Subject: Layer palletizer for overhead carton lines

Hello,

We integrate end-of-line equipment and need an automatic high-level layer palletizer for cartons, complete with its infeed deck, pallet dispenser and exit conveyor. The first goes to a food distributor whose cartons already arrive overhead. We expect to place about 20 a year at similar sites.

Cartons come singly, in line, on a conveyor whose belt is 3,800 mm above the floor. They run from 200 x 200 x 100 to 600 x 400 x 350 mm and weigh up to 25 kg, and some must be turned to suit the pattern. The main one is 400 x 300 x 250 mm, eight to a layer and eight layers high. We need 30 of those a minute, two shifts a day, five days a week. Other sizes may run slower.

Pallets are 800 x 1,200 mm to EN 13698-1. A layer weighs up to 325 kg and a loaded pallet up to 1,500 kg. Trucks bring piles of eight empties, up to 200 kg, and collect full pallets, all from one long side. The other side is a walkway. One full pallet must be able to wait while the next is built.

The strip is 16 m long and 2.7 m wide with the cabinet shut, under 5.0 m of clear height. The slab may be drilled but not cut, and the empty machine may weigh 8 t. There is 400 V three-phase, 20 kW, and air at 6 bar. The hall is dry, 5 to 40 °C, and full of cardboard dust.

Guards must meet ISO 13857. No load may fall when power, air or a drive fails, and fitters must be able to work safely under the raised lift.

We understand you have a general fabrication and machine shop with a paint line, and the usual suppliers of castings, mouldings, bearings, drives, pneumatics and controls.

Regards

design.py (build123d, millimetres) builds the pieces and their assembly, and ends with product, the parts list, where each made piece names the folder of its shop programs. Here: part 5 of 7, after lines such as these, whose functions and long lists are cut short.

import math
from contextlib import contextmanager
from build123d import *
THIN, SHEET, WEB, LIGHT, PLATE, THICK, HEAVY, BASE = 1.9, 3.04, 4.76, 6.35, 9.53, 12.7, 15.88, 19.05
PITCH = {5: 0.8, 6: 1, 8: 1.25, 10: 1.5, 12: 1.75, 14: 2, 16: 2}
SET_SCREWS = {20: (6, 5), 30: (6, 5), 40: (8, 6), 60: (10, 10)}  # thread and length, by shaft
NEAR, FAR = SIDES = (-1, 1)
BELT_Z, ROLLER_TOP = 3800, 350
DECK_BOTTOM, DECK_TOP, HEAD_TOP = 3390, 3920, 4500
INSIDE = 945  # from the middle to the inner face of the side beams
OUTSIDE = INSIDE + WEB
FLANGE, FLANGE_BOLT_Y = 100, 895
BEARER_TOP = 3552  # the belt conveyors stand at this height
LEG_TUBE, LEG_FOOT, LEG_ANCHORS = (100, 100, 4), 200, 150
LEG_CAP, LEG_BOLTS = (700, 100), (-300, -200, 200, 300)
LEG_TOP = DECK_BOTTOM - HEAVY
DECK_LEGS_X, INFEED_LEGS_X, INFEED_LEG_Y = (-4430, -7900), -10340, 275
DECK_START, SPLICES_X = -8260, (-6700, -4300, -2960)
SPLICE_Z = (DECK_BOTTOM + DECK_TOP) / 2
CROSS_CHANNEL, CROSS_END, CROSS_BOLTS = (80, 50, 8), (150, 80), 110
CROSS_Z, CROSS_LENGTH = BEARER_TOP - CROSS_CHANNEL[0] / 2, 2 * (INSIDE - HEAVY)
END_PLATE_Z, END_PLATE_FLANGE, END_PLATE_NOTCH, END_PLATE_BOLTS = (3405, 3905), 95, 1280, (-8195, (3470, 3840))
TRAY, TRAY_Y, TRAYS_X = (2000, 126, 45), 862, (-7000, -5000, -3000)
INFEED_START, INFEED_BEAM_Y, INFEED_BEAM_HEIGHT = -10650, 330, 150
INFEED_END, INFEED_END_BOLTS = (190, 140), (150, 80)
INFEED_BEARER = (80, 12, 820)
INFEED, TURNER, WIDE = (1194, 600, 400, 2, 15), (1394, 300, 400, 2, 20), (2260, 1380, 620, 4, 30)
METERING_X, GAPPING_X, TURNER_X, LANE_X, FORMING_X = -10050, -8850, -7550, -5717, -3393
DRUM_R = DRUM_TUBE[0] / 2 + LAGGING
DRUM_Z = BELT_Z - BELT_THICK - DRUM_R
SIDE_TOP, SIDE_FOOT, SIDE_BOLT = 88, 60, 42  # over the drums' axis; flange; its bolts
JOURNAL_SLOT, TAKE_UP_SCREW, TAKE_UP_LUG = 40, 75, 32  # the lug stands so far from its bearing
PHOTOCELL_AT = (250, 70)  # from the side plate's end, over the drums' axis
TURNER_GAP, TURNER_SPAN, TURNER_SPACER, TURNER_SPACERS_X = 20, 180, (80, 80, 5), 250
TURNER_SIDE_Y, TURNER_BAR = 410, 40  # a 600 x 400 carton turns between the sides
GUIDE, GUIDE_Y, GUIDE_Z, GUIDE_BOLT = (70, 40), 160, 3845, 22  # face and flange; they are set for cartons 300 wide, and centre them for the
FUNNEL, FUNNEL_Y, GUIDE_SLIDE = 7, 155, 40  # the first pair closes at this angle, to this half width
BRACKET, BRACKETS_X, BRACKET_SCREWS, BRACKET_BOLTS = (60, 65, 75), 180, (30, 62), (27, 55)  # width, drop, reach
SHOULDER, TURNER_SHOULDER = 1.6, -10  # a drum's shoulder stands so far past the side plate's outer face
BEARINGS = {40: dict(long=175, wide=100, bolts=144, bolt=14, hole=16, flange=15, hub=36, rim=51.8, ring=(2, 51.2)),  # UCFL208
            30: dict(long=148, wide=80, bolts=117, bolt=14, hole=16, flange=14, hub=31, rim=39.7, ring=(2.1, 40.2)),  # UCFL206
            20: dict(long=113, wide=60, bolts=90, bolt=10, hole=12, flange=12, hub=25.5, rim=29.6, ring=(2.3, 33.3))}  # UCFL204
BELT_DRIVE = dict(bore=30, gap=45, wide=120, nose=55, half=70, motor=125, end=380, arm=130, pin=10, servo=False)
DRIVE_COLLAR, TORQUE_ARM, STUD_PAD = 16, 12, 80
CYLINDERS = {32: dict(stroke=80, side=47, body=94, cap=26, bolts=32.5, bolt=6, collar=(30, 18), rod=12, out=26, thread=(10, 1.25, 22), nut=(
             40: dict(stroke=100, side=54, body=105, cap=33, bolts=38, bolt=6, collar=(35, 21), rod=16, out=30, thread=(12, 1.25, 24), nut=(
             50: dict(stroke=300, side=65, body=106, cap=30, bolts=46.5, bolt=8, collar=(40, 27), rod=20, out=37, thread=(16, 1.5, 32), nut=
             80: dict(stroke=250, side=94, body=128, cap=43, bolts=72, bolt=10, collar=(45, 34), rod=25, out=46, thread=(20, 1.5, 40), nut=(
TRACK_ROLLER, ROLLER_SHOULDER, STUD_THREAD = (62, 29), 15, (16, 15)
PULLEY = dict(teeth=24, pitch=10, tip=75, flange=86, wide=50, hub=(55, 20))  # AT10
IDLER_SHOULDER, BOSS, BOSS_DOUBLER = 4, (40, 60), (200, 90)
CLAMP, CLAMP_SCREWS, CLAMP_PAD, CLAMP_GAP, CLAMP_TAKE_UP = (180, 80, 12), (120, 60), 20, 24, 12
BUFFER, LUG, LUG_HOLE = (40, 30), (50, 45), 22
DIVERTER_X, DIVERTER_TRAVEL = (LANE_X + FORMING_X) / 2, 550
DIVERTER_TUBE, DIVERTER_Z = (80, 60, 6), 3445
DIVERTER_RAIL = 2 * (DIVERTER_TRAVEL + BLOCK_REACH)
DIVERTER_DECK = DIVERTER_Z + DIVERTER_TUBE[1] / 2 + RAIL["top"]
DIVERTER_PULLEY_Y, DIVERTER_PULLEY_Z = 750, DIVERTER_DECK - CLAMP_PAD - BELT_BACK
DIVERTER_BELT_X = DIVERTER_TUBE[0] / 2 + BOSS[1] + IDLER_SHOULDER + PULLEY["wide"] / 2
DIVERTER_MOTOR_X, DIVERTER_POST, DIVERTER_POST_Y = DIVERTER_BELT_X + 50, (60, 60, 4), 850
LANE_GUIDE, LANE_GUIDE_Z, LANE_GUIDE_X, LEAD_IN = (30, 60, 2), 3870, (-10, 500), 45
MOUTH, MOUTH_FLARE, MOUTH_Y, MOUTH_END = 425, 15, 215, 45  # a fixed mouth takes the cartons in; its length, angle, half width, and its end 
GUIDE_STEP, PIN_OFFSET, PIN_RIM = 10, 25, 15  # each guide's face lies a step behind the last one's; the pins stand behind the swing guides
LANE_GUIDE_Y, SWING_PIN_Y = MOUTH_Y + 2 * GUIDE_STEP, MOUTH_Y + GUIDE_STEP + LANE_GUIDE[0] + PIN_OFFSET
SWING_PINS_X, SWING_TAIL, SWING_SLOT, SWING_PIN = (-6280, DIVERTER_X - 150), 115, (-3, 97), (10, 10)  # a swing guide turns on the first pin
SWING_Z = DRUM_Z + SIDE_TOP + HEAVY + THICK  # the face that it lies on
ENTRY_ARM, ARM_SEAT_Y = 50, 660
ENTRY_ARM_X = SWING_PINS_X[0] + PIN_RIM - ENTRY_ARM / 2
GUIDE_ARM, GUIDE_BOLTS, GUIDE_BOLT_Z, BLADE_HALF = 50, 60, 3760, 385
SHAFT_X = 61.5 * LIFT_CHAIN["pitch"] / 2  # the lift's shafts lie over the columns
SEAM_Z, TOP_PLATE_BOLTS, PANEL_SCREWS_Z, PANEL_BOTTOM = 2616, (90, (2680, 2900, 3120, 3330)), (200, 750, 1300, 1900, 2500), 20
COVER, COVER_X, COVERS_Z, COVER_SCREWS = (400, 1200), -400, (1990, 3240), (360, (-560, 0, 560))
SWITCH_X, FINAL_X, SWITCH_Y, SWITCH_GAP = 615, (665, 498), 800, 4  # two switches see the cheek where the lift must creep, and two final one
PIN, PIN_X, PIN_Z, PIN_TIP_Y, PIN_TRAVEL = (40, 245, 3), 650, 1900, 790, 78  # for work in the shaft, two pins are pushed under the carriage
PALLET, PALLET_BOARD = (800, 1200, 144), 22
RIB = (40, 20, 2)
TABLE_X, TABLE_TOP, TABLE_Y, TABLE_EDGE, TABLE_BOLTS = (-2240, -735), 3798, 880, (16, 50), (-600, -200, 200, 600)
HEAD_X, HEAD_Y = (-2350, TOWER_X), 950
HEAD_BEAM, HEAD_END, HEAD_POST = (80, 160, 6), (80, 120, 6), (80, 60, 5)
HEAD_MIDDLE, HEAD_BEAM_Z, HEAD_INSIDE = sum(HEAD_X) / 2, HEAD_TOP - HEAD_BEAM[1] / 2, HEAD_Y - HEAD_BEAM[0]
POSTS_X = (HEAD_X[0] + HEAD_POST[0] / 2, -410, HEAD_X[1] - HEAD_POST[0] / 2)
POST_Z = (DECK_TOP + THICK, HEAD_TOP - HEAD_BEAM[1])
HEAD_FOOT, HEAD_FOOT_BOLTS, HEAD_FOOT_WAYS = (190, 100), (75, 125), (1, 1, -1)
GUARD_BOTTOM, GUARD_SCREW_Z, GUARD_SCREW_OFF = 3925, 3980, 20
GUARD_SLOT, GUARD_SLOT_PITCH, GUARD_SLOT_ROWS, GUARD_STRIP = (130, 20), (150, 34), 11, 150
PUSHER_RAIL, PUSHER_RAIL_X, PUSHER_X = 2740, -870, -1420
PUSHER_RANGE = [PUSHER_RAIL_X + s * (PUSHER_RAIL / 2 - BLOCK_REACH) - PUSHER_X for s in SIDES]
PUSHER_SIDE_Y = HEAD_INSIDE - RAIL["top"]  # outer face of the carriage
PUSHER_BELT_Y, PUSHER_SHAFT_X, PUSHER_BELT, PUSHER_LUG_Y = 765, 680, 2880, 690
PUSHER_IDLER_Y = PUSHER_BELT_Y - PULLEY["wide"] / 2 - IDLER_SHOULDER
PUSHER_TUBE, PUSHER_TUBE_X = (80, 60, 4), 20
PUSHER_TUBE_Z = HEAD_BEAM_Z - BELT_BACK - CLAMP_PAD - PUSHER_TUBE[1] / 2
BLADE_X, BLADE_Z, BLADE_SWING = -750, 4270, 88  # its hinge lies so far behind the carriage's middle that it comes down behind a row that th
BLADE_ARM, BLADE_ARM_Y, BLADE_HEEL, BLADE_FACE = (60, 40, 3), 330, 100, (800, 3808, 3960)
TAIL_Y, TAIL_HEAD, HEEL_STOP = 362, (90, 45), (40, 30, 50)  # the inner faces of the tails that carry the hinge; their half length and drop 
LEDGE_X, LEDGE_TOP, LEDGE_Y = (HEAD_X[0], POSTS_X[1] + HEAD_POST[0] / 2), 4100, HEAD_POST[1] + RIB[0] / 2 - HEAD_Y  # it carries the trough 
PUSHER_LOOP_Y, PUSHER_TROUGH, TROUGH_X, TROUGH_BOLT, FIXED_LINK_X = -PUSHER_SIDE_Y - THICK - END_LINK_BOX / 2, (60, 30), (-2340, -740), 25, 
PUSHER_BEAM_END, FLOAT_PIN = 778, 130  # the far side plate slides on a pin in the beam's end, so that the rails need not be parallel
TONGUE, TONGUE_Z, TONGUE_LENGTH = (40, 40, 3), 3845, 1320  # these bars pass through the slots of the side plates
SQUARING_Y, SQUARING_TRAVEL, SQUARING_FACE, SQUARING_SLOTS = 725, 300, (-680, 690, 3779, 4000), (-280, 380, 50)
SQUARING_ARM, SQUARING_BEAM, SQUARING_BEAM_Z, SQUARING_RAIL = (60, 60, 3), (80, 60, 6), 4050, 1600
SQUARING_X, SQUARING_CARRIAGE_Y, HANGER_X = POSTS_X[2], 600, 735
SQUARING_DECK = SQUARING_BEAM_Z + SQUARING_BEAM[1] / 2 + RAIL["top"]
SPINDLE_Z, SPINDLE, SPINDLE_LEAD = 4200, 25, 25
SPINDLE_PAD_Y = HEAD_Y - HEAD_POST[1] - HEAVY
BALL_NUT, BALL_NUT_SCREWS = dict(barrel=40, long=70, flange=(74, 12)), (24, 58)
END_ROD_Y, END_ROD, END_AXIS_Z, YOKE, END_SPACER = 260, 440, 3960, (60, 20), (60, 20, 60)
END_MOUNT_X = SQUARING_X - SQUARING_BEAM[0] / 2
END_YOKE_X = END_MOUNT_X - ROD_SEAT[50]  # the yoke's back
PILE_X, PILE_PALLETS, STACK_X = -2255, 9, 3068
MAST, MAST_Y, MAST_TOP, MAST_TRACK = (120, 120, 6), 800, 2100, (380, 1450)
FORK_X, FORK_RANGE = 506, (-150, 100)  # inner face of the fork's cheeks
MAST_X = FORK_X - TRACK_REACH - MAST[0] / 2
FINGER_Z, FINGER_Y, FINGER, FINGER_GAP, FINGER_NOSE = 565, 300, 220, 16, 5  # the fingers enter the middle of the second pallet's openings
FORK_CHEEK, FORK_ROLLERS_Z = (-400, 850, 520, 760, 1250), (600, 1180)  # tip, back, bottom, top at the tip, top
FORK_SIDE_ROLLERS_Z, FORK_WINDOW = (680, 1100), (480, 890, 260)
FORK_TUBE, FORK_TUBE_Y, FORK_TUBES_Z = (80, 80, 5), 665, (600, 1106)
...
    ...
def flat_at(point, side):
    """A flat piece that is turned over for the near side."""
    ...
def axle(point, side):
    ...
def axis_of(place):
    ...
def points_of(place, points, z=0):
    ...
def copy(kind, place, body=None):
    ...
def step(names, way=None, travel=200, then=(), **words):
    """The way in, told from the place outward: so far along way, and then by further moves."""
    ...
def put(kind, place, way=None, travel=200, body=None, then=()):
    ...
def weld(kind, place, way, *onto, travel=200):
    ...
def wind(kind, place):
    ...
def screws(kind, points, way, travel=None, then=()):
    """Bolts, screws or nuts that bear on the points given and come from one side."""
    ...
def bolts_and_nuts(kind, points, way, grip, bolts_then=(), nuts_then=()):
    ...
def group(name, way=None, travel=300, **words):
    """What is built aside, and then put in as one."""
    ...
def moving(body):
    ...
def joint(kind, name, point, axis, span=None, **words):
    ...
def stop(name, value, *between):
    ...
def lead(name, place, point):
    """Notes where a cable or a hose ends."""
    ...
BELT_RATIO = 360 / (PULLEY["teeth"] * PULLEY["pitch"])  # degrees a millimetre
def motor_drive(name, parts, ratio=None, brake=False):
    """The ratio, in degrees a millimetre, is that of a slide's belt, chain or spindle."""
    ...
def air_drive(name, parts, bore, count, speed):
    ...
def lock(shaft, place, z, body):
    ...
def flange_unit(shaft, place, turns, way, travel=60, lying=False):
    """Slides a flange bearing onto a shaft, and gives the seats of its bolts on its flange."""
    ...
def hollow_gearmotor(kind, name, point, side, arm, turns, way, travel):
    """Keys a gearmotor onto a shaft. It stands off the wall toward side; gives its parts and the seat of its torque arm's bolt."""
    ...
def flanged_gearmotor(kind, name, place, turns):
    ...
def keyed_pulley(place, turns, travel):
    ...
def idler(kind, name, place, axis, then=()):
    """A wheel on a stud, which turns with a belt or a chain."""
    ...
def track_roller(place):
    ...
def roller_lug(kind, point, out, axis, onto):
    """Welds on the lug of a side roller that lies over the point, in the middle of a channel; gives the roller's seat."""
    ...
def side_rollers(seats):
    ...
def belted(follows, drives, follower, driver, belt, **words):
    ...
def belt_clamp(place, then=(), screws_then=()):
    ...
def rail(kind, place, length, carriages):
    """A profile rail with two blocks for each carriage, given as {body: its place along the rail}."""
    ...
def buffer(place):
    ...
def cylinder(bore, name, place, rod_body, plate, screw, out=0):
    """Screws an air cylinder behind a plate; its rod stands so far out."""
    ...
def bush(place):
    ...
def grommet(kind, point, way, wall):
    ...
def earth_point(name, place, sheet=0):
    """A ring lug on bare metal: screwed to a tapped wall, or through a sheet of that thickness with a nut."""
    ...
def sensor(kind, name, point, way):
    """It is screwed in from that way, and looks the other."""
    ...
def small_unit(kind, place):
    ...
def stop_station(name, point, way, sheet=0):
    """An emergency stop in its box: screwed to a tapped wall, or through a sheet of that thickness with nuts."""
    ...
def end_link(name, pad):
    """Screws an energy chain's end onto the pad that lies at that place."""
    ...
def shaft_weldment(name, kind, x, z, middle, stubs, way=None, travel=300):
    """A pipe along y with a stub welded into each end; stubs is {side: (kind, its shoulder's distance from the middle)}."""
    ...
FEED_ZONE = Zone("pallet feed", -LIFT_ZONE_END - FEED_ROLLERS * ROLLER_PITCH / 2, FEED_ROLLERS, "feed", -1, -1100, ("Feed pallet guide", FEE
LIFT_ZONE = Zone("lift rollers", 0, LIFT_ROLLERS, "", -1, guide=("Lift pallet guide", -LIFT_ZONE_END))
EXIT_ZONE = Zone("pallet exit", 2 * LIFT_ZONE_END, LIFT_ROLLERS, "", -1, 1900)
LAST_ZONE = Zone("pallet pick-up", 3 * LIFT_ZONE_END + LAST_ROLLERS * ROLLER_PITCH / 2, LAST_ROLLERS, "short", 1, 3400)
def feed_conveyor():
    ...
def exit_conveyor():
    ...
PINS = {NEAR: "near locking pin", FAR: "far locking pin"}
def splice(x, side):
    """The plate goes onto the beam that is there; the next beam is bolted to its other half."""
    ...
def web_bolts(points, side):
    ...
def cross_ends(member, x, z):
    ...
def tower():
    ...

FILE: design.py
# ======================================================================================== layout: deck
def portal(x, y, beam_kind):
    with group("portal", UP):
        beam = put(beam_kind, xz((x, 0, LEG_TOP - LEG_TUBE[1] / 2)))
        for side in SIDES:
            leg = weld("Leg", Pos(x, side * y, (LEG_TOP + THICK) / 2), across(side), beam)
            MOUNTED.append(weld("Leg foot", Pos(x, side * y, THICK / 2), DOWN, leg))
            cap = weld("Leg cap", Pos(x, side * y, LEG_TOP + HEAVY / 2), UP, leg)
            for end in SIDES:
                weld("Leg gusset", axle((x + end * LEG_TUBE[0] / 2, side * y, LEG_TOP), -end), across(side), leg, cap)


def side_beam(number, side):
    start, end = BEAM_ENDS_X[number:number + 2]
    kind = f"{'Near' if side == NEAR else 'Far'} {('turner', 'lane', 'forming')[number]} beam"
    with group("side beam", across(side)):
        put(kind, Pos((start + end) / 2, side * INSIDE, SPLICE_Z))
        if number:
            splice(start, side)
        for k, x in enumerate(DECK_STOPS_X):
            if side == FAR and start < x < end:
                stop_station(f"deck stop {k + 1}", (x, OUTSIDE, DECK_STOPS_Z), across(FAR), WEB)
    web_bolts(splice_bolts(end, -1), side)
    if side == NEAR:
        web_bolts([(x, z) for x, z in CROSS_BOLTS_AT if start < x < end], side)
    for leg in DECK_LEGS_X:
        for way in SIDES:
            if points := [(leg + x, side * FLANGE_BOLT_Y, DECK_BOTTOM + WEB) for x in LEG_BOLTS if x * way > 0 and start < leg + x < end]:
                screws("Bolt M12x20", points, UP, then=[AHEAD * way * 350])


def cross_member(x):
    with group("cross member", across(NEAR)):
        cross_ends(put("Cross member", at((x - CROSS_CHANNEL[1] / 2, 0, CROSS_Z), across(FAR), UP)), x, CROSS_Z)
    web_bolts(grid(CROSS_BOLTS, 0, (x, CROSS_Z)), FAR)


def belt_drum(name, label, kind, centre, side, walls, driven):
    """A lagged drum in its bearings; it is pushed into the slots at the sides' end. Gives its lagging and the seats of the bearings' bolts."""
    turner = kind == TURNER
    outer = walls[1][1] + WEB + (TURNER_SHOULDER if turner else SHOULDER)
    with moving(name):
        with group(name + " weldment"):
            ends = {s: axle(centre + across(s * drum_length(kind) / 2), -s) for s in SIDES}
            if turner:  # the hub by the bearing is pressed on and bears the belt; the shaft is welded only at its free end, where it is not bent
                bar = put("Turner drive shaft" if driven else "Turner shaft", axle((centre.X, side * outer, DRUM_Z), side))
                hub = put("Turner hub", ends[side], across(-side), 300)
                JOINS.append([hub, bar, "press"])
                tube = weld("Turner drum", xz(centre), across(-side), hub, travel=300)
                weld("Drum hub", ends[-side], across(-side), tube, bar)
            else:
                tube = put(f"{label} drum", xz(centre))
                hubs = {s: weld("Drum hub", ends[s], across(s), tube) for s in SIDES}
                for s in SIDES:
                    weld("Drum drive stub" if driven and s == side else "Drum stub", axle((centre.X, s * outer, DRUM_Z), s), across(s), hubs[s])
        sleeve = put(f"{label} lagging", xz(centre), across(-side), kind[1] + 100)
        JOINS.append([sleeve, tube, "glue"])
    return sleeve, [(s, shaft, flange_unit(shaft, axle((centre.X, s * (wall + WEB), DRUM_Z), s), name, across(s), 420)) for s, wall, shaft in walls]


def side_guides(x, angle):
    """A pair on slides, straight or closing toward its end."""
    wall, slope = side_y(INFEED) + WEB, math.radians(angle)
    face = FUNNEL_Y + INFEED[0] / 2 * math.sin(slope) if angle else GUIDE_Y
    for s in SIDES:
        pivots = [Vector(x + end * BRACKETS_X, s * (face + GUIDE_BOLT / math.cos(slope) - end * BRACKETS_X * math.tan(slope)), GUIDE_Z) for end in SIDES]
        for pivot in pivots:
            put("Guide bracket", outward((pivot.X, s * wall, GUIDE_Z), s), UP)
            screws("Panel screw M6x12", [(px, s * (wall + SHEET), pz) for px, pz in grid(BRACKET_SCREWS[0], 0, (pivot.X, DRUM_Z + BRACKET_SCREWS[1]))], across(s), then=[across(s) * 10, BACK * 60])
            put("Guide slide", outward(pivot, s), UP)
            bolts_and_nuts("Bolt M8x20", [(pivot.X, s * (wall + y), GUIDE_Z + LIGHT) for y in BRACKET_BOLTS], UP, LIGHT + SHEET)
        put("Side guide", at((x, s * face, GUIDE_Z + LIGHT), y=(math.sin(slope), s * math.cos(slope), 0)), UP)
        screws("Bolt M8x16", [pivot + UP * (LIGHT + SHEET) for pivot in pivots], UP)


def belt_conveyor(name, x, kind, way, travel=300, side=NEAR, funnel=0, mouths=False):
    """Its motor hangs on that side. A turner's drums overhang two plates on that one side."""
    label = {INFEED: "Infeed", TURNER: "Turner", WIDE: "Wide"}[kind]
    y, head, turner = side_y(kind), -side, kind == TURNER
    walls = [(side, y, TURNER_BAR), (side, y + TURNER_SPAN, 30)] if turner else [(side, y, 30), (-side, y, 30)]
    middle = Vector(x + head * kind[4] / 2, side * (TURNER_GAP + kind[1]) / 2 if turner else 0, DRUM_Z)
    motor, names, drums = "Servo gearmotor" if turner else "Belt gearmotor", {head: name, -head: name + " tail drum"}, {}
    rims = [Vector(middle.X + head * (BEARINGS[shaft]["wide"] - drum_centres(kind)) / 2, s * (wall + WEB), DRUM_Z) for s, wall, shaft in walls]  # of the tail's bearings
    with group(name, way, travel):
        with group(name + " frame"):
            first = put(f"{label} side", outward((x, side * y, DRUM_Z), side))
            between = [weld(f"{label} bed", outward(middle + Vector(plank_width(kind) * (k - (kind[3] - 1) / 2), 0, DRUM_R), side), across(-side), first) for k in range(kind[3])]
            if turner:
                between = [weld("Turner spacer", xz((x + s * TURNER_SPACERS_X, side * (y + (TURNER_SPAN + WEB) / 2), DRUM_Z - TURNER_SPACER[1])), across(side), first) for s in SIDES]
            second = weld("Turner outer side" if turner else f"{label} side", outward((x, walls[1][0] * walls[1][1], DRUM_Z), walls[1][0]), across(walls[1][0]), *between)
            for plate, rim, (s, _, _) in zip((first, second), rims, walls):
                weld("Take-up lug", at(rim + AHEAD * head * TAKE_UP_LUG, AHEAD, y=across(s)), across(s), plate, travel=50)
                if mouths:
                    weld("Arm seat", at((ENTRY_ARM_X, s * ARM_SEAT_Y, DRUM_Z + SIDE_TOP + HEAVY / 2), x=across(FAR)), UP, plate)
        for end, body in names.items():
            centre = middle + AHEAD * end * drum_centres(kind) / 2
            joint("hinge", body, centre, across(FAR))
            with group(body + " with bearings", AHEAD * end, 180):
                drums[end], seats = belt_drum(body, label, kind, centre, side, walls, end == head)
            for s, shaft, points in seats:
                bolts_and_nuts("Bolt M14x35", points, across(s), BEARINGS[shaft]["flange"] + WEB)
        belt = wind(f"{label} belt", xz(middle))
        belted(names[-head], name, drums[-head], drums[head], belt)
        screws(f"Bolt M10x{TAKE_UP_SCREW}", [rim + Vector(head * TAKE_UP_SCREW, s * LUG_HOLE) for rim, (s, _, _) in zip(rims, walls)], AHEAD * head, 52)
        parts, seat = hollow_gearmotor(motor, name, (x + head * drum_x(kind), side * (walls[1][1] + WEB), DRUM_Z), side, DOWN, name, across(side), 200)
        bolts_and_nuts("Bolt M10x75", seat, across(side), BELT_DRIVE["gap"] + TORQUE_ARM + WEB)
        motor_drive(name, parts, brake=turner)
        if side == NEAR:
            sensor("Photocell", name + " photocell", (x - kind[0] / 2 + PHOTOCELL_AT[0], -y - WEB, DRUM_Z + PHOTOCELL_AT[1]), across(NEAR))
        if kind == INFEED:
            side_guides(x, funnel)
    screws("Bolt M8x16", [(x + end * kind[2], s * (wall + SIDE_BOLT), BEARER_TOP + WEB) for s, wall, _ in walls for end in SIDES], UP)

def lane_diverter():
    name = joint("slide", "diverter", (DIVERTER_X, 0, DIVERTER_DECK), across(FAR), (-DIVERTER_TRAVEL, DIVERTER_TRAVEL))
    shaft = joint("hinge", "diverter pulley", (DIVERTER_X + DIVERTER_BELT_X, -DIVERTER_PULLEY_Y, DIVERTER_PULLEY_Z), BACK)
    top, flank, reach = DIVERTER_Z + DIVERTER_TUBE[1] / 2, DIVERTER_X + DIVERTER_TUBE[0] / 2, DIVERTER_RAIL / 2 + BUFFER[1]
    boss, belt_x = at((flank + BOSS[1], DIVERTER_PULLEY_Y, DIVERTER_PULLEY_Z), AHEAD), DIVERTER_X + DIVERTER_BELT_X
    motor = at((DIVERTER_X + DIVERTER_MOTOR_X, -DIVERTER_PULLEY_Y, DIVERTER_PULLEY_Z), BACK, y=across(FAR))
    with group(name, across(NEAR), 1900):
        with group("diverter beam weldment"):
            beam = put("Diverter beam", xz((DIVERTER_X, 0, DIVERTER_Z)))
            cross_ends(beam, DIVERTER_X, DIVERTER_Z)
            weld("Idler boss", boss, AHEAD, beam)
            post = weld("Diverter motor post", yz(((flank + DIVERTER_X + DIVERTER_MOTOR_X - PLATE) / 2, -DIVERTER_POST_Y, DIVERTER_Z)), AHEAD, beam)
            weld("Diverter motor plate", yz((DIVERTER_X + DIVERTER_MOTOR_X - PLATE / 2, -DIVERTER_PULLEY_Y, DIVERTER_PULLEY_Z)), AHEAD, post)
            for side in SIDES:
                weld("Lug", xz((DIVERTER_X, side * (reach + THICK / 2), top)), UP, beam)
        buffers = [buffer(axle((DIVERTER_X, side * reach, top + LUG_HOLE), -side)) for side in SIDES]
        blocks = rail("Diverter rail", at((DIVERTER_X, 0, top), x=across(FAR)), DIVERTER_RAIL, {name: 0})[name]
        wheel = idler("Idler pulley", "diverter idler", boss, BACK)
        seat = motor * Pos(0, 0, DIVERTER_MOTOR_X - DIVERTER_BELT_X - PULLEY["wide"] / 2 - PULLEY["hub"][1])
        parts = flanged_gearmotor("Diverter gearmotor", name, motor, shaft)
        pulley = put("Drive pulley", seat, BACK, BOSS[1] + IDLER_SHOULDER - 0.5, shaft, [UP * 200])
        lock(30, seat, PULLEY["hub"][1] / 2, shaft)
        belt = wind("Diverter belt", yz((belt_x, 0, DIVERTER_PULLEY_Z)))
        with moving(name):
            with group("diverter carriage", UP):
                plate = put("Diverter carriage", Pos(DIVERTER_X, 0, DIVERTER_DECK + THICK / 2))
                weld("Diverter pad", at((belt_x, 0, DIVERTER_DECK - CLAMP_PAD / 2), x=across(FAR)), DOWN, plate)
                weld("Diverter blade", yz((DIVERTER_X, 0, DIVERTER_DECK + THICK)), UP, plate)
            screws("Socket screw M6x20", [(*p, DIVERTER_DECK + THICK) for p in block_screws((DIVERTER_X, 0), turned=True)], UP)
            clamp = belt_clamp(at((belt_x, 0, DIVERTER_DECK - CLAMP_PAD), DOWN, across(FAR)))
            for side in SIDES:
                with group("lane guide", AHEAD, 10, then=[UP * 200]):
                    guide = put("Lane guide", at((DIVERTER_X + sum(LANE_GUIDE_X) / 2, side * (LANE_GUIDE_Y + LANE_GUIDE[0] / 2), LANE_GUIDE_Z), AHEAD, across(side)))
                    back = Vector(DIVERTER_X, side * (LANE_GUIDE_Y + LANE_GUIDE[0]), GUIDE_BOLT_Z)
                    arm = weld("Guide arm", at(back + AHEAD * (THICK + PLATE) / 2, AHEAD * side, across(side)), across(side), guide)
                    weld("Pin lug", flat_at((SWING_PINS_X[1], side * SWING_PIN_Y, SWING_Z - THICK / 2), side), BACK, arm)
                screws("Bolt M10x25", [back + Vector(-THICK / 2, -side * y) for y in (0, GUIDE_BOLTS)], BACK)
    web_bolts(grid(CROSS_BOLTS, 0, (DIVERTER_X, DIVERTER_Z)), FAR)
    belted(shaft, name, pulley, clamp, belt, ratio=BELT_RATIO)
    belted("diverter idler", shaft, wheel, pulley, belt)
    for side, block, bumper in zip(SIDES, blocks, buffers):
        stop(name, side * DIVERTER_TRAVEL, block, bumper)
    motor_drive(name, parts, BELT_RATIO)


def swing_guides():
    """Between the fixed mouth and the carriage they steer each carton across, so that the next may enter while the lane changes."""
    first, last = SWING_PINS_X
    flare, swing = math.radians(MOUTH_FLARE), math.degrees(math.atan(DIVERTER_TRAVEL / (last - first)))
    for side, label in zip(SIDES, ("near", "far")):
        hinge, pin = (Vector(x, side * SWING_PIN_Y, SWING_Z) for x in SWING_PINS_X)
        along, back = Vector(math.cos(flare), -side * math.sin(flare)), Vector(math.sin(flare), side * math.cos(flare))
        with group("lane mouth", UP):
            arm = put("Entry arm", flat_at(hinge + DOWN * THICK / 2, side))
            weld("Mouth guide", at(Vector(first - MOUTH_END, side * MOUTH_Y, LANE_GUIDE_Z) + back * LANE_GUIDE[0] / 2 - along * MOUTH / 2, along, back), -back, arm)
        screws("Bolt M12x25", [(*p, SWING_Z) for p in grid(0, CROSS_BOLTS, (ENTRY_ARM_X, side * ARM_SEAT_Y))], UP)
        name = joint("hinge", f"{label} swing guide", hinge, UP, (-swing, swing))
        LOOPS.append({"between": [name, "diverter"], "type": "slot", "at": listed(pin), "axis": listed(UP), "along": listed(AHEAD)})
        with moving(name), group(name, UP):
            guide = put("Swing guide", at(((first + last + SWING_TAIL) / 2, side * (SWING_PIN_Y - PIN_OFFSET - LANE_GUIDE[0] / 2), LANE_GUIDE_Z), AHEAD, across(side)))
            for kind, point in (("Swing lug", hinge), ("Swing slot", pin)):
                weld(kind, flat_at(point + UP * PLATE / 2, side), across(side), guide)
        for point, body in ((hinge, "frame"), (pin, "diverter")):
            put("Shoulder screw", Pos(point), UP, 40, body)


def infeed():
    put("Deck end plate", Pos(DECK_START, 0, sum(END_PLATE_Z) / 2), BACK)
    for side in SIDES:
        bolts_and_nuts("Bolt M12x30", [(END_PLATE_BOLTS[0], side * OUTSIDE, z) for z in END_PLATE_BOLTS[1]], across(side), 2 * WEB, nuts_then=[across(-side) * 100, DOWN * 500])
    portal(INFEED_LEGS_X, INFEED_LEG_Y, "Infeed portal beam")
    z = DECK_BOTTOM + INFEED_BEAM_HEIGHT / 2
    with group("infeed frame", UP):
        bearers_x = [x + s * INFEED[2] for x in (METERING_X, GAPPING_X) for s in SIDES]
        beams = []
        for side in SIDES:
            beams.append(weld("Infeed beam", at(((INFEED_START + DECK_START - THICK) / 2, side * INFEED_BEAM_Y, z), UP * side, AHEAD), DOWN if beams else None, *(bearers if beams else ())))
            weld("Infeed end plate", yz((DECK_START - THICK / 2, side * INFEED_LEG_Y, z)), AHEAD, beams[-1])
            if side == NEAR:
                bearers = [weld("Infeed bearer", xz((x, 0, BEARER_TOP - INFEED_BEARER[1] / 2)), UP, beams[0]) for x in bearers_x]
    screws("Bolt M12x20", [(DECK_START + WEB, *p) for side in SIDES for p in grid(*INFEED_END_BOLTS, (side * INFEED_LEG_Y, z))], AHEAD, then=[DOWN * 300])
    screws("Bolt M12x20", [(INFEED_LEGS_X + x, side * INFEED_LEG_Y, DECK_BOTTOM + WEB) for side in SIDES for x in LEG_BOLTS[1:]], UP)
    belt_conveyor("gapping belt", GAPPING_X, INFEED, UP)
    belt_conveyor("metering belt", METERING_X, INFEED, UP, funnel=FUNNEL)


def deck():
    for x in DECK_LEGS_X:
        portal(x, FLANGE_BOLT_Y, "Deck portal beam")
    for number in (2, 1, 0):
        side_beam(number, FAR)
    for x in TRAY_BOLTS_X[:-1]:
        cross_member(x)
    belt_conveyor("forming belt", FORMING_X, WIDE, BACK, 500)
    lane_diverter()
    belt_conveyor("lane belt", LANE_X, WIDE, across(NEAR), 1900, mouths=True)
    swing_guides()
    for side, label in zip(SIDES, ("near", "far")):
        belt_conveyor(f"{label} turner belt", TURNER_X, TURNER, UP, side=side)
    for x in TRAYS_X[::-1]:
        put("Cable tray", Pos(x, -TRAY_Y, BEARER_TOP), BACK, 2000)
    screws("Bolt M8x16", [(x, -TRAY_Y, BEARER_TOP + THIN) for x in TRAY_BOLTS_X], UP)
    for number in (2, 1, 0):
        side_beam(number, NEAR)
    infeed()


# ======================================================================================== layout: head
def head_frame():
    with group("head frame"):
        beams, posts, feet = {}, {}, {}
        for side in SIDES:
            beam = beams[side] = weld("Head beam", at((HEAD_MIDDLE, side * (HEAD_Y - HEAD_BEAM[0] / 2), HEAD_BEAM_Z), AHEAD, across(-side)), across(FAR) if beams else None, *(ends if beams else ()))
            if side == NEAR:
                ends = [weld(kind, xz((x, 0, HEAD_TOP - HEAD_END[1] / 2)), across(FAR), beam)
                        for kind, x in (("Head entry beam", HEAD_X[0] + HEAD_END[0] / 2), ("Head end beam", HEAD_X[1] - HEAD_END[0] / 2))]
            row = [weld("Head post", outward((x, side * (HEAD_Y - HEAD_POST[1] / 2), sum(POST_Z) / 2), side), DOWN, beam) for x in POSTS_X]
            for x, way, post in zip(POSTS_X, HEAD_FOOT_WAYS, row):
                posts[side], feet[side] = post, weld("Head foot", at((x, side * FLANGE_BOLT_Y, DECK_TOP + THICK / 2), x=AHEAD * way), DOWN, post)
            if side == NEAR:
                weld("Cable ledge", yz((sum(LEDGE_X) / 2, LEDGE_Y, LEDGE_TOP - RIB[1] / 2)), across(FAR), *row[:2])
            weld("Spindle pad", xz((SQUARING_X, side * (SPINDLE_PAD_Y + HEAVY / 2), SPINDLE_Z)), across(-side), posts[side])
            weld("Bearing pad", xz((PUSHER_SHAFT_X, side * (HEAD_INSIDE - BASE / 2), HEAD_BEAM_Z)), across(-side), beam)
            weld("Lug", at((PUSHER_RAIL_X + PUSHER_RAIL / 2 + BUFFER[1] + THICK / 2, side * HEAD_INSIDE, HEAD_BEAM_Z), AHEAD, y=across(-side)), across(-side), beam)
            weld("Idler bracket", xz((PUSHER_SHAFT_X - PUSHER_BELT, side * (PUSHER_IDLER_Y - HEAVY / 2), HEAD_BEAM_Z)), AHEAD, ends[0])
        weld("Torque bracket", xz((PUSHER_SHAFT_X, PUSHER_LUG_Y + THICK / 2, HEAD_BEAM_Z)), BACK, ends[1])
        weld("Shelf", Pos(HEAD_X[1], 0, DECK_TOP), AHEAD, *feet.values())
        beam = weld("Squaring beam", xz((SQUARING_X, 0, SQUARING_BEAM_Z)), AHEAD, *posts.values())
        weld("End mount", yz((END_MOUNT_X - PLATE / 2, 0, END_AXIS_Z)), BACK, beam)


def end_squaring():
    stroke = CYLINDERS[50]["stroke"]
    name = joint("slide", "end plate", (END_YOKE_X, 0, END_AXIS_Z), BACK, (0, stroke))
    parts = cylinder(50, name, at((END_MOUNT_X, 0, END_AXIS_Z), BACK, y=across(NEAR)), name, PLATE, "Socket screw M8x20")
    for side in SIDES:
        bush(at((END_MOUNT_X - PLATE, side * END_ROD_Y, END_AXIS_Z), BACK))
    front = END_YOKE_X - YOKE[1]
    with moving(name), group(name, BACK, END_ROD + 20):
        with group("end plate weldment"):
            yoke = put("End yoke", yz((END_YOKE_X - YOKE[1] / 2, 0, END_AXIS_Z)))
            spacers = [weld("End spacer", xz((front - END_SPACER[1] / 2, side * END_ROD_Y / 2, END_AXIS_Z)) * Rot(0, 0, 90), BACK, yoke) for side in SIDES]
            plate = weld("End squaring plate", yz((front - END_SPACER[1] - WEB / 2, 0, END_AXIS_Z)), BACK, *spacers)
            weld("Tongue bar", xz((front - END_SPACER[1] + TONGUE[0] / 2, 0, TONGUE_Z)), AHEAD, plate)
        for side in SIDES:
            put("End rod", at((END_YOKE_X, side * END_ROD_Y, END_AXIS_Z), AHEAD), AHEAD)
            screws("Bolt M10x35", [(front, side * END_ROD_Y, END_AXIS_Z)], BACK, 60)
    for value in (0, stroke):
        stop(name, value, *parts[::-1])
    air_drive(name, parts, 50, 1, 300)


def side_squaring():
    names = {NEAR: "side plates", FAR: "far side plate"}
    for side, name in names.items():
        joint("slide", name, (SQUARING_X, side * SQUARING_CARRIAGE_Y, SQUARING_DECK), across(-side), (0, SQUARING_TRAVEL))
    turns = joint("hinge", "spindle", (SQUARING_X, 0, SPINDLE_Z), across(FAR))
    rail("Squaring rail", at((SQUARING_X, 0, SQUARING_BEAM_Z + SQUARING_BEAM[1] / 2), x=across(FAR)), SQUARING_RAIL, {name: side * SQUARING_CARRIAGE_Y for side, name in names.items()})
    arm_y, arm_z = SQUARING_Y + LIGHT + SQUARING_ARM[0] / 2, SQUARING_FACE[3] - SQUARING_ARM[1] / 2
    for side, name in names.items():
        with moving(name):
            with group("side plate", BACK, 200):
                carriage = put("Squaring carriage", at((SQUARING_X, side * SQUARING_CARRIAGE_Y, SQUARING_DECK + THICK / 2), UP * side, AHEAD))
                weld("Nut bracket", xz((SQUARING_X, side * SQUARING_CARRIAGE_Y, SPINDLE_Z)), UP, carriage)
                hanger = weld("Squaring hanger", Pos(HANGER_X, side * arm_y, (SQUARING_DECK + SQUARING_FACE[3]) / 2), DOWN, carriage)
                arm = weld("Squaring arm", yz(((HANGER_X + SQUARING_ARM[0] / 2 + SQUARING_FACE[0]) / 2, side * arm_y, arm_z)), DOWN, hanger)
                weld("Side squaring plate", xz((0, side * (SQUARING_Y + LIGHT / 2), TONGUE_Z)), across(-side), arm)
            screws("Socket screw M6x20", [(*p, SQUARING_DECK + THICK) for p in block_screws((SQUARING_X, side * SQUARING_CARRIAGE_Y), turned=True)], UP)
    seats = {side: axle((SQUARING_X, side * NUT_SEAT_Y, SPINDLE_Z), side) for side in SIDES}
    with group("spindle", AHEAD):
        spindle, *nuts = step([copy("Spindle", axle((SQUARING_X, 0, SPINDLE_Z), NEAR), turns), *(copy("Ball nut", seats[side], name) for side, name in names.items())])
        parts, seat = hollow_gearmotor("Small servo gearmotor", "side plates", (SQUARING_X, -SPINDLE_PAD_Y, SPINDLE_Z), FAR, UP, turns, across(NEAR), 170)
        flanges = {side: flange_unit(20, axle((SQUARING_X, side * SPINDLE_PAD_Y, SPINDLE_Z), -side), turns, across(side)) for side in SIDES}
    screws("Bolt M10x75", seat, across(FAR))
    for (side, name), nut in zip(names.items(), nuts):
        screws("Bolt M10x25", flanges[side], across(-side))
        with moving(name):
            screws("Socket screw M6x20", points_of(seats[side], grid(*BALL_NUT_SCREWS), -BALL_NUT["flange"][1]), across(-side))
        for value in (0, SQUARING_TRAVEL):
            stop(name, value, nut, spindle)
    COUPLES.append({"follows": turns, "drive": names[NEAR], "ratio": 360 / SPINDLE_LEAD, "between": [spindle, nuts[0]], "unit": True})
    COUPLES.append({"follows": names[FAR], "drive": turns, "ratio": SPINDLE_LEAD / 360, "between": [nuts[1], spindle], "unit": True})
    motor_drive(names[NEAR], parts, 360 / SPINDLE_LEAD)


def pusher_blade(heel_stop):
    hinge, wall = Vector(PUSHER_X + BLADE_X, 0, BLADE_Z), TAIL_Y + HEAVY
    name = joint("hinge", "blade", hinge, across(NEAR), (0, BLADE_SWING))
    with moving(name), group("blade weldment", DOWN, 250):
        shaft = put("Blade shaft", xz(hinge))
        arms = [weld("Blade arm", Pos(hinge + across(side * BLADE_ARM_Y)), across(side), shaft) for side in SIDES]
        for side, stub in zip(SIDES, ("Drum drive stub", "Drum stub")):
            weld(stub, axle(hinge + across(side * (wall + SHOULDER)), side), across(side), shaft)
        tongue = weld("Tongue bar", xz((hinge.X + (BLADE_ARM[0] - TONGUE[0]) / 2, 0, TONGUE_Z)), DOWN, *arms)
        weld("Blade face", yz((hinge.X + (BLADE_ARM[0] + WEB) / 2, 0, sum(BLADE_FACE[1:]) / 2)), AHEAD, tongue, *arms)
    for side in SIDES:
        screws("Bolt M14x30", flange_unit(30, axle(hinge + across(side * wall), side), name, across(side), 200, lying=True), across(side))
    parts, seat = hollow_gearmotor("Blade gearmotor", name, hinge + across(-wall), NEAR, UP, name, across(NEAR), 200)
    screws("Bolt M10x75", seat, across(NEAR))
    stop(name, 0, arms[1], heel_stop)
    motor_drive(name, parts, brake=True)


def pusher():
    name = joint("slide", "pusher", (PUSHER_X, 0, HEAD_BEAM_Z), AHEAD, PUSHER_RANGE, after={"blade": BLADE_SWING})  # with its blade down it runs as far, but sweeps the cartons along
    shaft = joint("hinge", "pusher shaft", (PUSHER_SHAFT_X, 0, HEAD_BEAM_Z), across(NEAR))
    labels, idlers, pulleys, seats = dict(zip(SIDES, ("near", "far"))), {}, {}, {}
    for side in SIDES:
        buffers = [buffer(at((PUSHER_RAIL_X + end * (PUSHER_RAIL / 2 + BUFFER[1]), side * (HEAD_INSIDE - LUG_HOLE), HEAD_BEAM_Z), BACK * end)) for end in SIDES]
        blocks = rail("Pusher rail", at((PUSHER_RAIL_X, side * HEAD_INSIDE, HEAD_BEAM_Z), across(-side), AHEAD), PUSHER_RAIL, {name: PUSHER_X - PUSHER_RAIL_X})[name]
        idlers[side] = idler("Idler pulley", f"{labels[side]} pusher idler", axle((PUSHER_SHAFT_X - PUSHER_BELT, side * PUSHER_IDLER_Y, HEAD_BEAM_Z), side), across(NEAR), [UP * 200])
    for value, block, bumper in zip(PUSHER_RANGE, blocks, buffers):
        stop(name, value, block, bumper)
    pad_z, tube = PUSHER_TUBE_Z + PUSHER_TUBE[1] / 2 + CLAMP_PAD, Vector(PUSHER_X + PUSHER_TUBE_X, 0, PUSHER_TUBE_Z)
    moving_pad, fixed_pad = xz(tube + Vector(0, -PUSHER_SIDE_Y, -14)), Pos(FIXED_LINK_X, PUSHER_LOOP_Y, LEDGE_TOP + THIN)
    with moving(name), group("pusher carriage", DOWN, 185):
        with group("pusher weldment"):
            beam = put("Pusher beam", xz(tube + across(NEAR) * (PUSHER_SIDE_Y - THICK - PUSHER_BEAM_END) / 2))
            weld("Link pad", moving_pad, across(NEAR), weld("Pusher side", xz((PUSHER_X, THICK / 2 - PUSHER_SIDE_Y, HEAD_BEAM_Z)), across(NEAR), beam))
            weld("Bush plate", xz(tube + across(PUSHER_BEAM_END + PLATE / 2)), across(FAR), beam)
            for side in SIDES:
                tail = weld("Pusher tail", xz((PUSHER_X + BLADE_X, side * (TAIL_Y + HEAVY / 2), BLADE_Z)), BACK, beam)
                heel_at = (PUSHER_X + BLADE_X + (BLADE_ARM[0] + HEEL_STOP[0]) / 2, side * (TAIL_Y - HEEL_STOP[2] / 2), BLADE_Z + BLADE_HEEL - HEEL_STOP[1] / 2)
                heel_stop = weld("Heel stop", xz(heel_at), across(-side), tail)
                weld("Clamp pad", Pos(PUSHER_X + PUSHER_TUBE_X, side * PUSHER_BELT_Y, pad_z - CLAMP_PAD / 2), UP, beam)
        bush(axle(tube + across(PUSHER_BEAM_END + PLATE), FAR))
        with group("floating side", across(FAR), FLOAT_PIN):
            put("Floating side", xz((PUSHER_X, PUSHER_SIDE_Y - THICK / 2, HEAD_BEAM_Z)))
            put("Float pin", axle(tube + across(PUSHER_SIDE_Y - THICK), NEAR), across(NEAR))
            screws("Bolt M10x25", [tube + across(PUSHER_SIDE_Y)], across(FAR))
        end_link("pusher chain's moving end", moving_pad)
        pusher_blade(heel_stop)
    with group("pusher trough", UP, 20, then=[across(FAR) * 150]):
        weld("Link pad", fixed_pad, UP, put("Pusher trough", Pos(sum(TROUGH_X) / 2, PUSHER_LOOP_Y, LEDGE_TOP)))
        end_link("pusher chain's fixed end", fixed_pad)
    bolts_and_nuts("Socket screw M6x30", [(x, LEDGE_Y, LEDGE_TOP - RIB[1]) for x in TROUGH_BOLTS_X], DOWN, RIB[1] + THIN, nuts_then=[UP * 40, across(FAR) * 150])
    with moving(name):
        for side in SIDES:
            screws("Socket screw M6x20", [(x, side * (PUSHER_SIDE_Y - THICK), z) for x, z in block_screws((PUSHER_X, HEAD_BEAM_Z))], across(-side))
    with group(shaft, UP):
        shaft_weldment(shaft, "Pusher shaft", PUSHER_SHAFT_X, HEAD_BEAM_Z, (PUSHER_SHOULDER_Y - PUSHER_PULLEY_Y) / 2, {NEAR: ("Pulley stub", PUSHER_PULLEY_Y), FAR: ("Pusher drive stub", PUSHER_SHOULDER_Y)})
        parts, seat = hollow_gearmotor("Servo gearmotor", name, (PUSHER_SHAFT_X, PUSHER_LUG_Y, HEAD_BEAM_Z), NEAR, DOWN, shaft, across(FAR), 360)
        for side in SIDES:
            pulleys[side] = keyed_pulley(axle((PUSHER_SHAFT_X, side * PUSHER_PULLEY_Y, HEAD_BEAM_Z), side), shaft, 140)
            seats[side] = flange_unit(30, axle((PUSHER_SHAFT_X, side * (HEAD_INSIDE - BASE), HEAD_BEAM_Z), -side), shaft, across(side), lying=True)
    screws("Bolt M10x75", seat, across(NEAR))
    for side in SIDES:
        screws("Bolt M14x30", seats[side], across(-side))
        belt = wind("Pusher belt", xz((PUSHER_SHAFT_X - PUSHER_BELT / 2, side * PUSHER_BELT_Y, HEAD_BEAM_Z)))
        with moving(name):
            clamp = belt_clamp(Pos(PUSHER_X + PUSHER_TUBE_X, side * PUSHER_BELT_Y, pad_z))
        belted(f"{labels[side]} pusher idler", shaft, idlers[side], pulleys[side], belt)
    belted(shaft, name, pulleys[FAR], clamp, belt, ratio=BELT_RATIO)
    motor_drive(name, parts, BELT_RATIO, brake=True)


def head():
    with group("head", UP, 900):
        head_frame()
        end_squaring()
        side_squaring()
        pusher()
    for side in SIDES:
        for x in HEAD_BOLTS_X:
            bolts_and_nuts("Bolt M12x30", [(x, side * FLANGE_BOLT_Y, DECK_TOP + THICK)], UP, THICK + WEB, [across(side) * 200])
    for number, size in enumerate(("Long", "Short")):
        middle = sum(guard_ends(number)) / 2
        put(f"{size} head guard", Pos(middle, -HEAD_Y, HEAD_TOP), across(NEAR))
        put(f"{size} head panel", xz((middle, HEAD_Y + THIN / 2, GUARD_BOTTOM)), across(FAR))
    put("Guard strip", xz((POSTS_X[1], -HEAD_Y - 1.5 * THIN, GUARD_BOTTOM)), across(NEAR))
    for side in SIDES:
        screws("Panel screw M6x12", [(x, side * (HEAD_Y + THIN * (2 if side == NEAR and abs(x - POSTS_X[1]) < GUARD_STRIP else 1)), z) for x, z in guard_screws_at(0) + guard_screws_at(1)], across(side))


# ======================================================================================== layout: pallet dispenser
FINGERS = {-1: "first fingers", 1: "second fingers"}


def fingers(end, name):
    """The cylinder rides on the yoke, and its rod is screwed into the fork's cheek."""
    cheek, out, stroke = Vector(PILE_X + end * (FORK_X + HEAVY), 0, FINGER_Z), AHEAD * end, CYLINDERS[40]["stroke"]
    joint("slide", name, cheek, out, (0, stroke))
    for side in SIDES:
        bush(at(cheek + across(side * FINGER_Y), out))
    fork = BODY_IN_HAND[-1]
    with moving(name), group(name, out, FINGER + 20):
        put("Finger yoke", yz(cheek + out * (FINGER_GAP + YOKE[1] / 2)))
        parts = cylinder(40, name, at(cheek + out * (FINGER_GAP + YOKE[1]), -out, y=UP), fork, YOKE[1], "Socket screw M6x30")
        for side in SIDES:
            put("Finger", at(cheek + out * FINGER_GAP + across(side * FINGER_Y), -out), -out)
            screws("Bolt M10x35", [cheek + out * (FINGER_GAP + YOKE[1]) + across(side * FINGER_Y)], out)
    for value in (0, stroke):
        stop(name, value, *parts)
    air_drive(name, parts, 40, 1, 200)


def dispenser():
    name = joint("slide", "fork", (PILE_X, MAST_Y, FORK_PLATE_Z), UP, FORK_RANGE, after=dict.fromkeys(FINGERS.values(), CYLINDERS[40]["stroke"]))  # with its fingers in it takes the pile along
    switch = Vector(PILE_X + MAST_X - MAST[0] / 2, FORK_TUBE_Y + FORK_TUBE[0] / 2 + SWITCH_GAP + SWITCH_REACH, FORK_TUBES_Z[0] + FORK_TUBE[1] / 2)
    with group("dispenser", across(FAR), 1400):
        with group("dispenser frame"):
            bracket = put("Cylinder bracket", Pos(PILE_X, MAST_Y, FORK_BRACKET_Z + BASE / 2))
            for end in SIDES:
                x = PILE_X + end * MAST_X
                post = weld("Valve mast" if end > 0 else "Mast", outward((x, MAST_Y, (MAST_TOP + BASE) / 2), end), AHEAD * end, bracket)
                MOUNTED.append(weld("Base plate", Pos(x, MAST_Y, BASE / 2), DOWN, post))
                weld("Mast cap", Pos(x, MAST_Y, MAST_TOP + WEB / 2), UP, post)
                weld("Mast track", at((x + end * MAST[0] / 2, MAST_Y, sum(MAST_TRACK) / 2), y=AHEAD * end), AHEAD * end, post)
            weld("Sensor lug", at(switch + across(-LIGHT / 2), across(FAR), y=BACK), BACK, post, travel=50)
        sensor("Proximity switch", "fork switch", switch + BACK * LUG_HOLE, across(FAR))  # it stops the fork at the second pallet
        for end, label in zip(SIDES, ("first", "second")):
            parts = cylinder(80, f"{label} fork", Pos(PILE_X + end * FORK_CYLINDER_X, MAST_Y, FORK_BRACKET_Z), name, BASE, "Socket screw M10x30", -FORK_RANGE[0])
            put("Rod coupler", Pos(PILE_X + end * FORK_CYLINDER_X, MAST_Y, COUPLER_Z), UP, COUPLER_BORE, name)
        with moving(name), group("fork", UP, 1700):
            with group("fork weldment"):
                first = put("Fork cheek", yz((PILE_X - FORK_X - HEAVY / 2, 0, FINGER_Z)))
                tubes = [weld("Fork tube", yz((PILE_X, FORK_TUBE_Y, z)), AHEAD, first) for z in FORK_TUBES_Z]
                second = weld("Fork cheek", yz((PILE_X + FORK_X + HEAVY / 2, 0, FINGER_Z)), AHEAD, *tubes)
                weld("Fork lift plate", Pos(PILE_X, MAST_Y, FORK_PLATE_Z + BASE / 2), across(FAR), tubes[1])
                seats = []
                for end, cheek in zip(SIDES, (first, second)):
                    weld("Pile guide", outward((PILE_X + end * FORK_X, 0, sum(PILE_GUIDE[2:]) / 2), end), BACK * end, cheek)
                    weld("Pile stop", Pos(PILE_X + end * PILE_STOP_X, FORK_TUBE_Y - (FORK_TUBE[0] + PILE_STOP[1]) / 2, sum(PILE_STOP_Z) / 2), across(NEAR), *tubes, travel=100)
                    seats += [roller_lug("Roller lug", (PILE_X + end * FORK_X, MAST_Y, z), BACK * end, across(FAR), cheek) for z in FORK_SIDE_ROLLERS_Z]
            side_rollers(seats)
            for end in SIDES:
                for z in FORK_ROLLERS_Z:
                    track_roller(at((PILE_X + end * FORK_X, MAST_Y, z), BACK * end))
                fingers(end, FINGERS[end])
        box = yz((PILE_X + MAST_X + MAST[0] / 2, MAST_Y - (VALVE_BOX[0] - MAST[1]) / 2, VALVE_BOX_Z))
        with group("valve box", AHEAD):
            put("Valve box", box)
            for kind, place in (("Valve island", VALVES_AT), ("Air unit", AIR_UNIT_AT)):
                UNITS["Dispenser " + kind.lower()] = small_unit(kind, box * Pos(*place, SHEET))
        screws("Bolt M8x16", points_of(box, grid(0, VALVE_BOX_BOLTS, ((VALVE_BOX[0] - MAST[1]) / 2, 0)), SHEET), AHEAD)
    for value in FORK_RANGE:
        stop(name, value, *parts[::-1])
    air_drive(name, parts, 80, 2, 100)


# ======================================================================================== layout: cabinet, panels and guards
CABINET_PLACE = xz((CABINET_X, CABINET_BACK, CABINET_Z))
BACK_PLATE_FACE = THIN + BACK_SPACER + SHEET
DOOR_PLACE = CABINET_PLACE * Pos(0, 0, CABINET[2] + DOOR_GAP + DOOR_DEPTH)
DOOR_DEVICES = (("Touch screen", "Screen module", SCREEN_AT), ("Stop button", "Contact block", STOP_BUTTON_AT), ("Isolator handle", "Isolator", ISOLATOR_AT),
                *(("Push button", "Contact block", place) for place in BUTTONS_AT))


def door_lock(place):
    name, out = "door lock", axis_of(place)
    parts = step([copy("Door lock", place), copy("Lock spindle", place, name)], out, 50)
    joint("hinge", name, place.position, out, (0, LOCK_TURN), holds_by=parts[::-1])
    nut = put("Lock nut", place * Pos(0, 0, -THIN), -out, 50)
    with moving(name):
        put("Lock cam", place * Pos(0, 0, -CAM_SEAT), -out, 20)
        screws("Panel screw M6x12", points_of(place, [(0, 0)], -CAM_SEAT - LOCK_CAM[2]), -out)
    return nut

def cabinet():
    out, hinge = across(NEAR), Vector(CABINET_X + CABINET[0] / 2 + HINGE_D / 2, CABINET_BACK - CABINET[2] - DOOR_GAP / 2, CABINET_Z)
    with group("cabinet", out):
        with group("cabinet weldment"):
            box = put("Cabinet", CABINET_PLACE)
            pins = [weld("Hinge pin half", Pos(hinge + UP * s * HINGES_Z), AHEAD, box) for s in SIDES]
            keeper = weld("Lock keeper", DOOR_PLACE * Pos(THIN - CABINET[0] / 2, LOCK_AT[1], -LOCK_STEM), AHEAD, box)
        earth_point("cabinet earth", outward((CABINET_X + CABINET_EARTH_AT[0], CABINET_BACK - CABINET_EARTH_AT[1], CABINET_Z - CABINET[1] / 2 + THIN), NEAR), THIN)
        for kind, way in (("Roof entry seal", UP), ("Floor entry seal", DOWN)):
            grommet(kind, entry_place(way), way, box)
        vent = CABINET_PLACE * yz((THIN - CABINET[0] / 2, *VENT_AT))
        put("Outlet filter", vent, AHEAD, 30)
        screws("Panel screw M6x12", points_of(vent, grid(FILTER_SCREWS, 0), -THIN), BACK)
        step([copy("Spacer", at(p, out)) for p in points_of(CABINET_PLACE, grid(*CABINET_BOLTS), THIN)], out)
    with group("back plate", out, 60, then=[AHEAD * 20, out * 250]):  # round the lock's keeper
        put("Back plate", CABINET_PLACE * Pos(0, 0, BACK_PLATE_FACE - SHEET / 2))
        for kind, (_, places) in DEVICES.items():
            step([copy(kind, CABINET_PLACE * Pos(*place, BACK_PLATE_FACE)) for place in places], out)
            screws("Socket screw M5x8", points_of(CABINET_PLACE, [p for place in places for p in device_screws(kind, place)], BACK_PLATE_FACE + 3), out)
    screws("Bolt M8x25", points_of(CABINET_PLACE, grid(*CABINET_BOLTS), BACK_PLATE_FACE), out)
    JOINS.append([put("Door seal", CABINET_PLACE * Pos(0, 0, CABINET[2]), out, 30), box, "glue"])
    name = joint("hinge", "door", hinge, UP, (0, DOOR_SWING), after={"door lock": LOCK_TURN}, holds_by="hand")
    with moving(name), group(name, UP, 30):
        with group("door weldment"):
            door = put("Cabinet door", DOOR_PLACE)
            eyes = [weld("Hinge eye half", Pos(hinge + UP * s * HINGES_Z), AHEAD, door) for s in SIDES]
        earth_point("door earth", DOOR_PLACE * at((*DOOR_EARTH_AT, -THIN), DOWN, y=across(FAR)), THIN)
        nut = door_lock(DOOR_PLACE * Pos(*LOCK_AT))
        for front, back, place in DOOR_DEVICES:
            put(front, DOOR_PLACE * Pos(*place), out, 30)
            put(back, DOOR_PLACE * Pos(*place, -THIN), -out, 30)
        put("Filter fan", DOOR_PLACE * Pos(*FAN_AT), out, 60)
        screws("Panel screw M6x12", points_of(DOOR_PLACE, grid(FAN_SCREWS, FAN_SCREWS, FAN_AT), -THIN), -out)
    stop(name, 0, nut, keeper)
    stop(name, DOOR_SWING, eyes[0], pins[0])


def tower_panels():
    for side, label in zip(SIDES, ("Near", "Far")):
        out, wall, pin = across(side), INSIDE + SHEET, Vector(-side * PIN_X, 0, PIN_Z)
        panel = put(f"{label} tower panel", xz(out * (wall - SHEET / 2)), out)
        put("Infill sheet", xz(out * (wall + THIN / 2)), out)
        put("Exit wing", flat_at((0, 0, sum(GUARD_SHEET_Z) / 2), side), out)
        screws("Panel screw M6x12", [(end * SHAFT_X, side * (wall + THIN * (z in GUARD_SHEET_SCREWS_Z)), z) for end in SIDES for z in PANEL_SCREWS_Z], out)
        grip = put("Pin grommet", at(pin + out * (wall - SHEET / 2), out), out, 100)
        JOINS.append([grip, panel, "snap"])
        put("Knob", at(pin + out * (PIN_TIP_Y + PIN[1]), out), out, 20, PINS[side])
        joint("slide", PINS[side], pin + out * wall, -out, (0, PIN_TRAVEL), holds_by=[grip, UNITS[PINS[side]]])
    for z, wall in zip(COVERS_Z, (INSIDE + SHEET, OUTSIDE)):
        put("Cable way cover", xz((COVER_X, -wall - THIN / 2, z)), across(NEAR))
        screws("Panel screw M6x12", [(x, -wall - THIN, level) for x, level in cover_screws(z)], across(NEAR))


def curtain_bar(name, kind, foot, way, length):
    """Gives the seats of its screws."""
    place = at(Vector(foot) + UP * (CURTAIN_TOP - length / 2), way, y=UP)
    put(kind, place, way, 40)
    lead(name, place, (0, -length / 2, LIGHT_CURTAIN[1] / 2))
    return points_of(place, curtain_screws(length), LIGHT_CURTAIN[1])


def guards():
    for kind, foot, places in (("Guard post", "Post foot", POSTS), ("Fence post", "Fence foot", FENCE_POSTS)):
        for x, y in places:
            with group("post", across(FAR if y > 0 else NEAR)):
                post = put(kind, Pos(x, y, (POST_TOP + PLATE) / 2))
                MOUNTED.append(weld(foot, Pos(x, y, PLATE / 2), DOWN, post))
                weld(kind + " cap", Pos(x, y, POST_TOP + SHEET / 2), UP, post)
    for x, y in (*POSTS[1:], FENCE_POSTS[-1]):
        side = FAR if y > 0 else NEAR
        screws("Panel screw M6x12", [(x, side * (INSIDE + SHEET), z) for z in POST_SCREWS_Z], across(-side))
    line = [(Vector(POSTS[0]), POST[0]), *((Vector(place), FENCE_POST[0]) for place in FENCE_POSTS)]
    for (start, first), (end, second) in zip(line, line[1:]):
        along = (end - start).normalized()
        start, end = start + along * first / 2, end - along * second / 2
        place = at((start + end) / 2 + UP * FENCE_Z[0], UP.cross(along), y=UP)
        put("Fence panel" if (end - start).length > FENCE_PANEL - 1 else "Short fence panel", place, axis_of(place))
        for edge, way in ((start, along), (end, -along)):
            screws("Socket screw M6x25", [edge + way * FENCE_FRAME[0] + UP * z for z in POST_SCREWS_Z], way, then=[way * 200, axis_of(place) * -100])
    for side, post, half in zip(SIDES, POSTS, ("sender", "receiver")):
        way = BACK * side
        screws("Socket screw M6x30", curtain_bar("loading " + half, "Long curtain " + half, Vector(post) + way * POST[0] / 2, way, LOADING_CURTAIN), way)
        way = across(-side)
        bolts_and_nuts("Socket screw M6x35", curtain_bar("exit " + half, "Light curtain " + half, (CURTAIN_X, side * WING_Y), way, EXIT_CURTAIN), way, LIGHT_CURTAIN[1] + THIN)
    for name, post, way in (("loading stop", POSTS[0], BACK), ("near exit stop", POSTS[2], AHEAD), ("far exit stop", POSTS[3], AHEAD)):
        stop_station(name, Vector(*post, STATION_Z) + way * POST[0] / 2, way)


def load():
    def heap(name, kinds, point, way, span, path, after=None, **words):
        joint("slide", name, point, way, span, loose=True, **({"after": after} if after else {}))
        place, below = Vector(point), None
        with moving(name), group(name, path=[listed(move) for move in path], **words):
            for kind in kinds:
                upper = put(kind, Pos(place), UP if below else None, 20)
                JOINS.extend([[upper, below, "rests"]] if below else [])
                place, below = place + UP * (PALLET[2] if "pallet" in kind.lower() else CARTON[2]), upper
    with moving("lift"):
        heap("empty pallet", ["New pallet"], (0, 0, ROLLER_TOP), AHEAD, (0, CARTON_RUN / 2), [AHEAD * 2000, UP * 2000])
    heap("stack", ["New pallet", *["Carton layer"] * STACK_LAYERS], (STACK_X, 0, ROLLER_TOP), AHEAD, (-PALLET_RUN, 0), [UP * 300])
    heap("lowest pallet", ["Pallet"], (PILE_X, 0, ROLLER_TOP), AHEAD, (0, PALLET_RUN), [UP * 30, across(NEAR) * 1800], after={"pile": PILE_LIFT})
    heap("pile", ["Pallet"] * (PILE_PALLETS - 1), (PILE_X, 0, ROLLER_TOP + PALLET[2]), UP, (0, PILE_LIFT), [across(NEAR) * 1800],
         aside={name: listed(AHEAD * end * CYLINDERS[40]["stroke"]) for end, body in FINGERS.items() for name in BODIES[body]})
    heap("layer", ["Carton layer"], (LAYER_X, 0, TABLE_TOP), AHEAD, (0, -LAYER_X), [AHEAD * 600, UP * 1000])
    heap("row", ["Carton row"], (ROW_X, 0, BELT_Z), AHEAD, (-CARTON_RUN, 0), [BACK * 500, UP * 300])
    for k, x in enumerate(CARTONS_X):
        heap(f"carton {k + 1}", ["Carton"], (x, 0, BELT_Z), AHEAD, (0, LANE_RUN if x == CARTONS_X[-1] else CARTON_RUN), [UP * 300], after={f"carton {n + 1}": CARTON_RUN for n in range(k + 1, len(CARTONS_X))})


def lay_out():
    tower()
    deck()
    head()
    feed_conveyor()
    exit_conveyor()
    dispenser()
    tower_panels()
    cabinet()
    guards()
    load()
    wire_up()


# ======================================================================================== the list of pieces
BLUE, LIGHT_GREY, GREY, YELLOW = "#2b2bc4 paint", "#c9c9c2 paint", "#62647f paint", "#d6d020 paint"
DARK, BRIGHT, STAINLESS, MOTOR_GREY, BLACK = "#3c3c40 paint", "zinc steel", "stainless steel", "#77797c paint", "#1c1c1e paint"
S235, S355, STEEL_304, ALUMINIUM, BALL_STEEL, C45 = "mild steel S235", "structural steel S355", "stainless steel 304", "aluminium 6061-T6", "bearing steel 100Cr6", "steel C45"


def made(finish, names, material=S235):
    return {name: {"folder": name.lower().replace(" ", "_"), "material": material, "finish": finish} for name in names.split(", ")}


def bought(name, material, finish, grams, *threads):
    return {"bought": name, "material": material, "finish": finish, "grams": grams, **({"threads": list(threads)} if threads else {})}


def thread(d, start, way, length, male=False, pitch=None):
    return {"male": male, "d": d, "pitch": pitch or PITCH[d], "from": listed(start), "to": listed(Vector(start) + way * length)}


def tapped(d, points, z, way, length):
    return [thread(d, (x, y, z), way, length) for x, y in points]


def set_screw_thread(shaft, rim, z):
    return thread(SET_SCREWS[shaft][0], (shaft / 2, 0, z), AHEAD, (rim - shaft) / 2)


def bearing_pieces(housing, ring, name, shaft, size, grams):
    return {housing: bought(name, "cast iron", "#2f4f46 paint", grams[0]), ring: bought(name, BALL_STEEL, "steel", grams[1], set_screw_thread(shaft, size["rim"], ring_screw_z(size)))}


def stud_wheel_pieces(kind, name, material, finish, grams):
    return {kind + " stud": bought(name, C45, BRIGHT, grams[0], thread(STUD_THREAD[0], (0, 0, 0), DOWN, STUD_THREAD[1], male=True)), kind: bought(name, material, finish, grams[1])}
